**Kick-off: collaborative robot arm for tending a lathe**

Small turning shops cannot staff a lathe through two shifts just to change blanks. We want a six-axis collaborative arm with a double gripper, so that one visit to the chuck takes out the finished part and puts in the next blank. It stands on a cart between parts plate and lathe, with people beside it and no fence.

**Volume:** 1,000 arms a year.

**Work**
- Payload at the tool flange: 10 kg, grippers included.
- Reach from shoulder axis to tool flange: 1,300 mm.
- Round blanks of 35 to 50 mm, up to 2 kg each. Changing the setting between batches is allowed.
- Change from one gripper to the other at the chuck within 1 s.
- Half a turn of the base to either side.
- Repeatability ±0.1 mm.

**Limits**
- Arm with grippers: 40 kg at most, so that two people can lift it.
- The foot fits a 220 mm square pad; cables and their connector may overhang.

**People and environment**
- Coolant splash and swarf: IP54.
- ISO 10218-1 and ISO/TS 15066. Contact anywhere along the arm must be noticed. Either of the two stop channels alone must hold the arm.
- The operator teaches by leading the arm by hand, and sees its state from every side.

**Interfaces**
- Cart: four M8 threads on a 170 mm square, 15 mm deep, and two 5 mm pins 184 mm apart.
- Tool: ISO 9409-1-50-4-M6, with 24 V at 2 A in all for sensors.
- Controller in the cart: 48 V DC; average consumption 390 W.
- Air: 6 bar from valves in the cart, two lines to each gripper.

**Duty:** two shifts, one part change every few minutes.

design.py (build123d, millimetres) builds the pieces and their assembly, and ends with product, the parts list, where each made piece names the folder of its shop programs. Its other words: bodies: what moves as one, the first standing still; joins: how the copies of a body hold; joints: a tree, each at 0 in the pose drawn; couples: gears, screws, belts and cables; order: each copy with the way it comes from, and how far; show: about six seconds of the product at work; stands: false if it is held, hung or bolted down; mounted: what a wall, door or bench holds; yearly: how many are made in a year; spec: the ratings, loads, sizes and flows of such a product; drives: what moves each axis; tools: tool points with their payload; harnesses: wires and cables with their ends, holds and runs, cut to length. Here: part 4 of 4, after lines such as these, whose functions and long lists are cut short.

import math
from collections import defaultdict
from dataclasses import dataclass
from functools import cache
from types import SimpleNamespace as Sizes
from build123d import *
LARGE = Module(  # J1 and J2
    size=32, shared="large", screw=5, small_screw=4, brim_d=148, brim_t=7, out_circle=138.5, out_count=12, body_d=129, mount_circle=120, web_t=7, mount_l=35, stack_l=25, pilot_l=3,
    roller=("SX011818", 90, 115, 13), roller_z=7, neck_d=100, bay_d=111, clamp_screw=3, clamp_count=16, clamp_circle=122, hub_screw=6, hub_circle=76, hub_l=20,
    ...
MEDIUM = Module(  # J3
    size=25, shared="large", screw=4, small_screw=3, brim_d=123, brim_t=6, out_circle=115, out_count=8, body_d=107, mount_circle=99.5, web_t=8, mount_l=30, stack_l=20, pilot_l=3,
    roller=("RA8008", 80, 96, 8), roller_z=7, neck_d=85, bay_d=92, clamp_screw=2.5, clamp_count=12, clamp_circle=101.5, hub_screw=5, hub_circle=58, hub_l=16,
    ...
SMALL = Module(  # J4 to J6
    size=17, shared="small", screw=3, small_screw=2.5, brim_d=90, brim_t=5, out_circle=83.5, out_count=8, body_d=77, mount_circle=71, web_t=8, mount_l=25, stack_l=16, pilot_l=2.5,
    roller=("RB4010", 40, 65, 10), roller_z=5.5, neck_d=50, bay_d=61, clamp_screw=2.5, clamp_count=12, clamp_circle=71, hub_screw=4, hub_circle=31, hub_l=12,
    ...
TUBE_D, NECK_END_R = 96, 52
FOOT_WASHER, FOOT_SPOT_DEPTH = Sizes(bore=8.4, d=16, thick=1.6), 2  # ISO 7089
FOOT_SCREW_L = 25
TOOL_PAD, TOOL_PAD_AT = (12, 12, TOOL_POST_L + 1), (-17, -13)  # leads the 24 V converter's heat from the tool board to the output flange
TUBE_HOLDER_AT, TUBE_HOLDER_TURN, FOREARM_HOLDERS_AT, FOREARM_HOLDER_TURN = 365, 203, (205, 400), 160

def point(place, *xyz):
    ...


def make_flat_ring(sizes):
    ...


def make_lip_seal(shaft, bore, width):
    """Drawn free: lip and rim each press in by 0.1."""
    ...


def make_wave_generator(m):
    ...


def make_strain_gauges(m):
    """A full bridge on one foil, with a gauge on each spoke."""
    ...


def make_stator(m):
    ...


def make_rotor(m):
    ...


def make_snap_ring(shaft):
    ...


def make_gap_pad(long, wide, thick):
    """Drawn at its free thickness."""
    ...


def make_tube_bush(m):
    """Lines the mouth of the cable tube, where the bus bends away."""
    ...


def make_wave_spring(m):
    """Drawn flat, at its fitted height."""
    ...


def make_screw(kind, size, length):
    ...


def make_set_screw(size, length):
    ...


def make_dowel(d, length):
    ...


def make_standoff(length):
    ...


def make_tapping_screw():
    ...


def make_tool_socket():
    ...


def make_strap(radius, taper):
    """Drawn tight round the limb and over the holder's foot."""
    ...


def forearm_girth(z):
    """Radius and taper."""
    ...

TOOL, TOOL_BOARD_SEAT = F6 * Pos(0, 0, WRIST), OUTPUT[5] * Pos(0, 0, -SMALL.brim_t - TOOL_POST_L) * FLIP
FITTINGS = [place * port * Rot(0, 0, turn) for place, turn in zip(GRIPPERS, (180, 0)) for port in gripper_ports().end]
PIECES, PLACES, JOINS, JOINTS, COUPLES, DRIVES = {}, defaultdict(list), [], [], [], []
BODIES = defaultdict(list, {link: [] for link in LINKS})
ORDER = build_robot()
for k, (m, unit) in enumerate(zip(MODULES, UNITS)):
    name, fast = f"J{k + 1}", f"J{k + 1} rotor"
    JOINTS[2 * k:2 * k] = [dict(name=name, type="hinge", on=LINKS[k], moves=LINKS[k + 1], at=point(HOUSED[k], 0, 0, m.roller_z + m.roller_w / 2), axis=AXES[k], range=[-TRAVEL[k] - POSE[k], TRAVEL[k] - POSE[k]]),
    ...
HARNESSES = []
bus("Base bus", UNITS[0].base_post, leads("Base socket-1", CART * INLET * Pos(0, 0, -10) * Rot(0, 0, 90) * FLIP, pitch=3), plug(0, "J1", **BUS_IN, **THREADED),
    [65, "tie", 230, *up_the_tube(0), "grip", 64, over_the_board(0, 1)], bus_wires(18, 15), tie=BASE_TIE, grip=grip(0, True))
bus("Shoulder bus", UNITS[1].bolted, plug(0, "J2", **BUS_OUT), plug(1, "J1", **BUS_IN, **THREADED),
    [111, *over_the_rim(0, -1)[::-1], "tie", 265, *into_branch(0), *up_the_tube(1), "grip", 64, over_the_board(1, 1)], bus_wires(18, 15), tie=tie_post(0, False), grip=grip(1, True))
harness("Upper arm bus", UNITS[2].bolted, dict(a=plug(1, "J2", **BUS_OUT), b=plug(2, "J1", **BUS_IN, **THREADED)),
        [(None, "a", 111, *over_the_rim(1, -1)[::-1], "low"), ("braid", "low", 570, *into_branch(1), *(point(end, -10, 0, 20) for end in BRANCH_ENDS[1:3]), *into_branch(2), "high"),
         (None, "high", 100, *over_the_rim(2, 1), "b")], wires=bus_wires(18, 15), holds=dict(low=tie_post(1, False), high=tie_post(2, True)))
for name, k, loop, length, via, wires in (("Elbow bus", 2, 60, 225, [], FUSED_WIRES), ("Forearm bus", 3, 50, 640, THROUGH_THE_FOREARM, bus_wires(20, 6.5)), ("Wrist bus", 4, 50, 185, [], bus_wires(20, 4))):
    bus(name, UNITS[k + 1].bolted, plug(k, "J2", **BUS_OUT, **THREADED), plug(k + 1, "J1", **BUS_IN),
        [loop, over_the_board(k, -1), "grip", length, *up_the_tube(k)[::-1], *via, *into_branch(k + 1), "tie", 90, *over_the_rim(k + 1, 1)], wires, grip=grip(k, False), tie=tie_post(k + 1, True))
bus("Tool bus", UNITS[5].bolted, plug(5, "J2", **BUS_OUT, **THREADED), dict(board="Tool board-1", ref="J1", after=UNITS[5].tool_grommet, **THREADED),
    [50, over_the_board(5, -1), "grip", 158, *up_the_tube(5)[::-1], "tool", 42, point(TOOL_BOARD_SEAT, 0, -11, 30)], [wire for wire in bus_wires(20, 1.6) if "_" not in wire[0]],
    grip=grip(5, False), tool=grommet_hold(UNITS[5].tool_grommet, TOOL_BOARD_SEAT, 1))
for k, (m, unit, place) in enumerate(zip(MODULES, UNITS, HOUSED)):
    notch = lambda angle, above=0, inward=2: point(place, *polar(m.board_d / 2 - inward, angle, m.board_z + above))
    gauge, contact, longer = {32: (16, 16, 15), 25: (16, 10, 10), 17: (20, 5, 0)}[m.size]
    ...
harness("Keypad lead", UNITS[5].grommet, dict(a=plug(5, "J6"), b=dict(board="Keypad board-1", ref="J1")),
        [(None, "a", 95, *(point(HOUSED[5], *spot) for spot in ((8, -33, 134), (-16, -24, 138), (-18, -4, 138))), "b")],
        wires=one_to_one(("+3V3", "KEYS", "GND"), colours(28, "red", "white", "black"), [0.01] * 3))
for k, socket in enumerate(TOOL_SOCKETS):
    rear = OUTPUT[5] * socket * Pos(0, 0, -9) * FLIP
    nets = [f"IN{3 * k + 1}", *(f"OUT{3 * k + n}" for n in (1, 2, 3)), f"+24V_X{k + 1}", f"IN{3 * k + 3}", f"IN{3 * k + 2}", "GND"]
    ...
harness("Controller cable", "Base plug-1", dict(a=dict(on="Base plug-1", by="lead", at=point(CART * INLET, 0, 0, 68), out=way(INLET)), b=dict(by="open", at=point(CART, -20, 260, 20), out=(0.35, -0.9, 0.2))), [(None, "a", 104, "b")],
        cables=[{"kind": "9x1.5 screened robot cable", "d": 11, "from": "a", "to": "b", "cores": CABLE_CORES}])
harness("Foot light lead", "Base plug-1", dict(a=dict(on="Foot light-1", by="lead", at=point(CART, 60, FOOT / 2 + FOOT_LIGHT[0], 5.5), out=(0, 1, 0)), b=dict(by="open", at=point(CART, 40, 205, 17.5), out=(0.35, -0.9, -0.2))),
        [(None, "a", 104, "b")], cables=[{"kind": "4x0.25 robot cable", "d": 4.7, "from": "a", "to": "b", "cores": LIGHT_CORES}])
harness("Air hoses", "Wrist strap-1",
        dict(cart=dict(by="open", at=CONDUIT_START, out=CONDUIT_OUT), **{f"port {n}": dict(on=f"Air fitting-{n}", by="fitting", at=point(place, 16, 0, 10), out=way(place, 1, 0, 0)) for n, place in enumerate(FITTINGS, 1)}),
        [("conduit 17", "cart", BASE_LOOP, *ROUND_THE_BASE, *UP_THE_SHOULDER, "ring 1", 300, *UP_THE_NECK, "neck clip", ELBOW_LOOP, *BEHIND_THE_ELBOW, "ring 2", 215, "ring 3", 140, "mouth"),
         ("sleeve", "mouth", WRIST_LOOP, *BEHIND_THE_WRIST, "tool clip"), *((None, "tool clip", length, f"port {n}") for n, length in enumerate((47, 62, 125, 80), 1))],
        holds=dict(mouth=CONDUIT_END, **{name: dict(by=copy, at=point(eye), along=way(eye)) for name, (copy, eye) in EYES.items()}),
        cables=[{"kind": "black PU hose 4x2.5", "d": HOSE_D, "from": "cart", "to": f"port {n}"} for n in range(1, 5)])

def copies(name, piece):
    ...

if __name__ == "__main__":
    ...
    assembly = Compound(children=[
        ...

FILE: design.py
        *copies("Rotor 32", make_rotor(LARGE)),  # Rotor 32
        *copies("Shaft seal 17", make_lip_seal(SMALL.nose, *SMALL.seal)),  # Shaft seal 17
        *copies("Shaft seal 25", make_lip_seal(MEDIUM.nose, *MEDIUM.seal)),  # Shaft seal 25
        *copies("Shaft seal 32", make_lip_seal(LARGE.nose, *LARGE.seal)),  # Shaft seal 32
        *copies("Snap ring 14", make_snap_ring(SMALL.nose)),  # Snap ring 14
        *copies("Snap ring 17", make_snap_ring(SMALL.journal)),  # Snap ring 17
        *copies("Snap ring 20", make_snap_ring(MEDIUM.nose)),  # Snap ring 20
        *copies("Snap ring 25", make_snap_ring(LARGE.journal)),  # Snap ring 25
        *copies("Stator 17", make_stator(SMALL)),  # Stator 17
        *copies("Stator 25", make_stator(MEDIUM)),  # Stator 25
        *copies("Stator 32", make_stator(LARGE)),  # Stator 32
        *copies("Strain gauges 17", make_strain_gauges(SMALL)),  # Strain gauges 17
        *copies("Strain gauges 25", make_strain_gauges(MEDIUM)),  # Strain gauges 25
        *copies("Strain gauges 32", make_strain_gauges(LARGE)),  # Strain gauges 32
        *copies("Tool gap pad", make_gap_pad(*TOOL_PAD)),  # Tool gap pad
        *copies("Tool socket", make_tool_socket()),  # Tool socket
        *copies("Tube bush large", make_tube_bush(LARGE)),  # Tube bush large
        *copies("Tube bush small", make_tube_bush(SMALL)),  # Tube bush small
        *copies("Tube strap", make_strap(TUBE_D / 2, 0)),  # Tube strap
        *copies("Wave generator 17", make_wave_generator(SMALL)),  # Wave generator 17
        *copies("Wave generator 25", make_wave_generator(MEDIUM)),  # Wave generator 25
        *copies("Wave generator 32", make_wave_generator(LARGE)),  # Wave generator 32
        *copies("Wave spring large", make_wave_spring(LARGE)),  # Wave spring large
        *copies("Wave spring small", make_wave_spring(SMALL)),  # Wave spring small
        *copies("Wrist strap", make_strap(*forearm_girth(FOREARM_HOLDERS_AT[1]))),  # Wrist strap
        *copies("Button screw M3x6", make_screw("Button screw", 3, 6)),  # Button screw M3x6
        *copies("Dowel 3x10", make_dowel(3, 10)),  # Dowel 3x10
        *copies("Dowel 4x10", make_dowel(4, 10)),  # Dowel 4x10
        *copies("Dowel 5x10", make_dowel(5, 10)),  # Dowel 5x10
        *copies("Dowel 6x14", make_dowel(6, 14)),  # Dowel 6x14
        *copies("Screw M2.5x10", make_screw("Screw", 2.5, 10)),  # Screw M2.5x10
        *copies("Screw M2.5x12", make_screw("Screw", 2.5, 12)),  # Screw M2.5x12
        *copies("Screw M2.5x16", make_screw("Screw", 2.5, 16)),  # Screw M2.5x16
        *copies("Screw M3x10", make_screw("Screw", 3, 10)),  # Screw M3x10
        *copies("Screw M3x12", make_screw("Screw", 3, 12)),  # Screw M3x12
        *copies("Screw M3x20", make_screw("Screw", 3, 20)),  # Screw M3x20
        *copies("Screw M3x25", make_screw("Screw", 3, 25)),  # Screw M3x25
        *copies("Screw M3x6", make_screw("Screw", 3, 6)),  # Screw M3x6
        *copies("Screw M4x12", make_screw("Screw", 4, 12)),  # Screw M4x12
        *copies("Screw M4x14", make_screw("Screw", 4, 14)),  # Screw M4x14
        *copies("Screw M4x16", make_screw("Screw", 4, 16)),  # Screw M4x16
        *copies("Screw M4x25", make_screw("Screw", 4, 25)),  # Screw M4x25
        *copies("Screw M4x30", make_screw("Screw", 4, 30)),  # Screw M4x30
        *copies("Screw M4x50", make_screw("Screw", 4, 50)),  # Screw M4x50
        *copies("Screw M4x8", make_screw("Screw", 4, 8)),  # Screw M4x8
        *copies("Screw M5x16", make_screw("Screw", 5, 16)),  # Screw M5x16
        *copies("Screw M5x20", make_screw("Screw", 5, 20)),  # Screw M5x20
        *copies("Screw M5x30", make_screw("Screw", 5, 30)),  # Screw M5x30
        *copies("Screw M5x35", make_screw("Screw", 5, 35)),  # Screw M5x35
        *copies("Screw M6x12", make_screw("Screw", 6, 12)),  # Screw M6x12
        *copies("Screw M6x20", make_screw("Screw", 6, 20)),  # Screw M6x20
        *copies("Screw M8x25", make_screw("Screw", 8, 25)),  # Screw M8x25
        *copies("Set screw M3x5", make_set_screw(3, 5)),  # Set screw M3x5
        *copies("Standoff M3x18", make_standoff(18)),  # Standoff M3x18
        *copies("Standoff M3x27", make_standoff(27)),  # Standoff M3x27
        *copies("Standoff M3x30", make_standoff(30)),  # Standoff M3x30
        *copies("Standoff M3x35", make_standoff(35)),  # Standoff M3x35
        *copies("Standoff M3x7", make_standoff(7)),  # Standoff M3x7
        *copies("Sunk screw M3x10", make_screw("Sunk screw", 3, 10)),  # Sunk screw M3x10
        *copies("Sunk screw M3x12", make_screw("Sunk screw", 3, 12)),  # Sunk screw M3x12
        *copies("Sunk screw M3x8", make_screw("Sunk screw", 3, 8)),  # Sunk screw M3x8
        *copies("Sunk screw M4x20", make_screw("Sunk screw", 4, 20)),  # Sunk screw M4x20
        *copies("Tapping screw", make_tapping_screw()),  # Tapping screw
        *copies("Washer M8", make_flat_ring(FOOT_WASHER)),  # Washer M8
    ])

product = {
    "name": "Collaborative robot arm, 10 kg, 1300 mm, with double gripper",
    "yearly": 1000,
    "pieces": PIECES,
    "bodies": dict(BODIES),
    "joins": JOINS,
    "joints": JOINTS,
    "couples": COUPLES,
    "drives": DRIVES,
    "tools": [{"on": "Tool flange-1", "at": point(TOOL), "payload_kg": 10}],
    "harnesses": HARNESSES,
    "order": ORDER,
    "stands": False,
    "mounted": ["Base-1", *(f"Screw M8x{FOOT_SCREW_L}-{n}" for n in range(1, 5))],
    "show": [
        {"move": {"J2": 10, "J3": 6, "J5": -16, "jaw B1": 4, "jaw B2": 4}, "seconds": 1},
        {"move": {"jaw B1": -4, "jaw B2": -4}, "seconds": 0.3},
        {"move": {"J1": 35, "J2": -8, "J3": -4, "J4": -30, "J5": -70, "J6": 66}, "seconds": 1.2},
        {"move": {"J1": 70, "J2": 10, "J3": -14, "J5": -136, "jaw A1": 4, "jaw A2": 4}, "seconds": 1.2},
        {"move": {"jaw A1": -4, "jaw A2": -4}, "seconds": 0.3},
        {"move": {"J6": -114}, "seconds": 1},
        {"move": {"jaw B1": 4, "jaw B2": 4}, "seconds": 0.3},
        {"move": {f"J{n}": 0 for n in range(1, 7)}, "seconds": 1.7},
    ],
    "spec": {
        "grams": 36000,  # 34 kg of arm, and an estimated 2 kg of grippers and conduit
        "volts": 48, "watts": 390, "ip": 54,
        "loads": [{"on": "Tool flange-1", "newtons": 100, "way": (0, 0, -1), "at": point(TOOL)}],
        "flows": [{"of": "air", "bar": 6, "in": point(place, 14, 0, 10), "out": point(place, 0, 0, -3), "bore": 2} for place in FITTINGS],
        "mates": [["Tool flange-1", "PCD 50"], ["Base-1", "holes 170"]],
    },
}
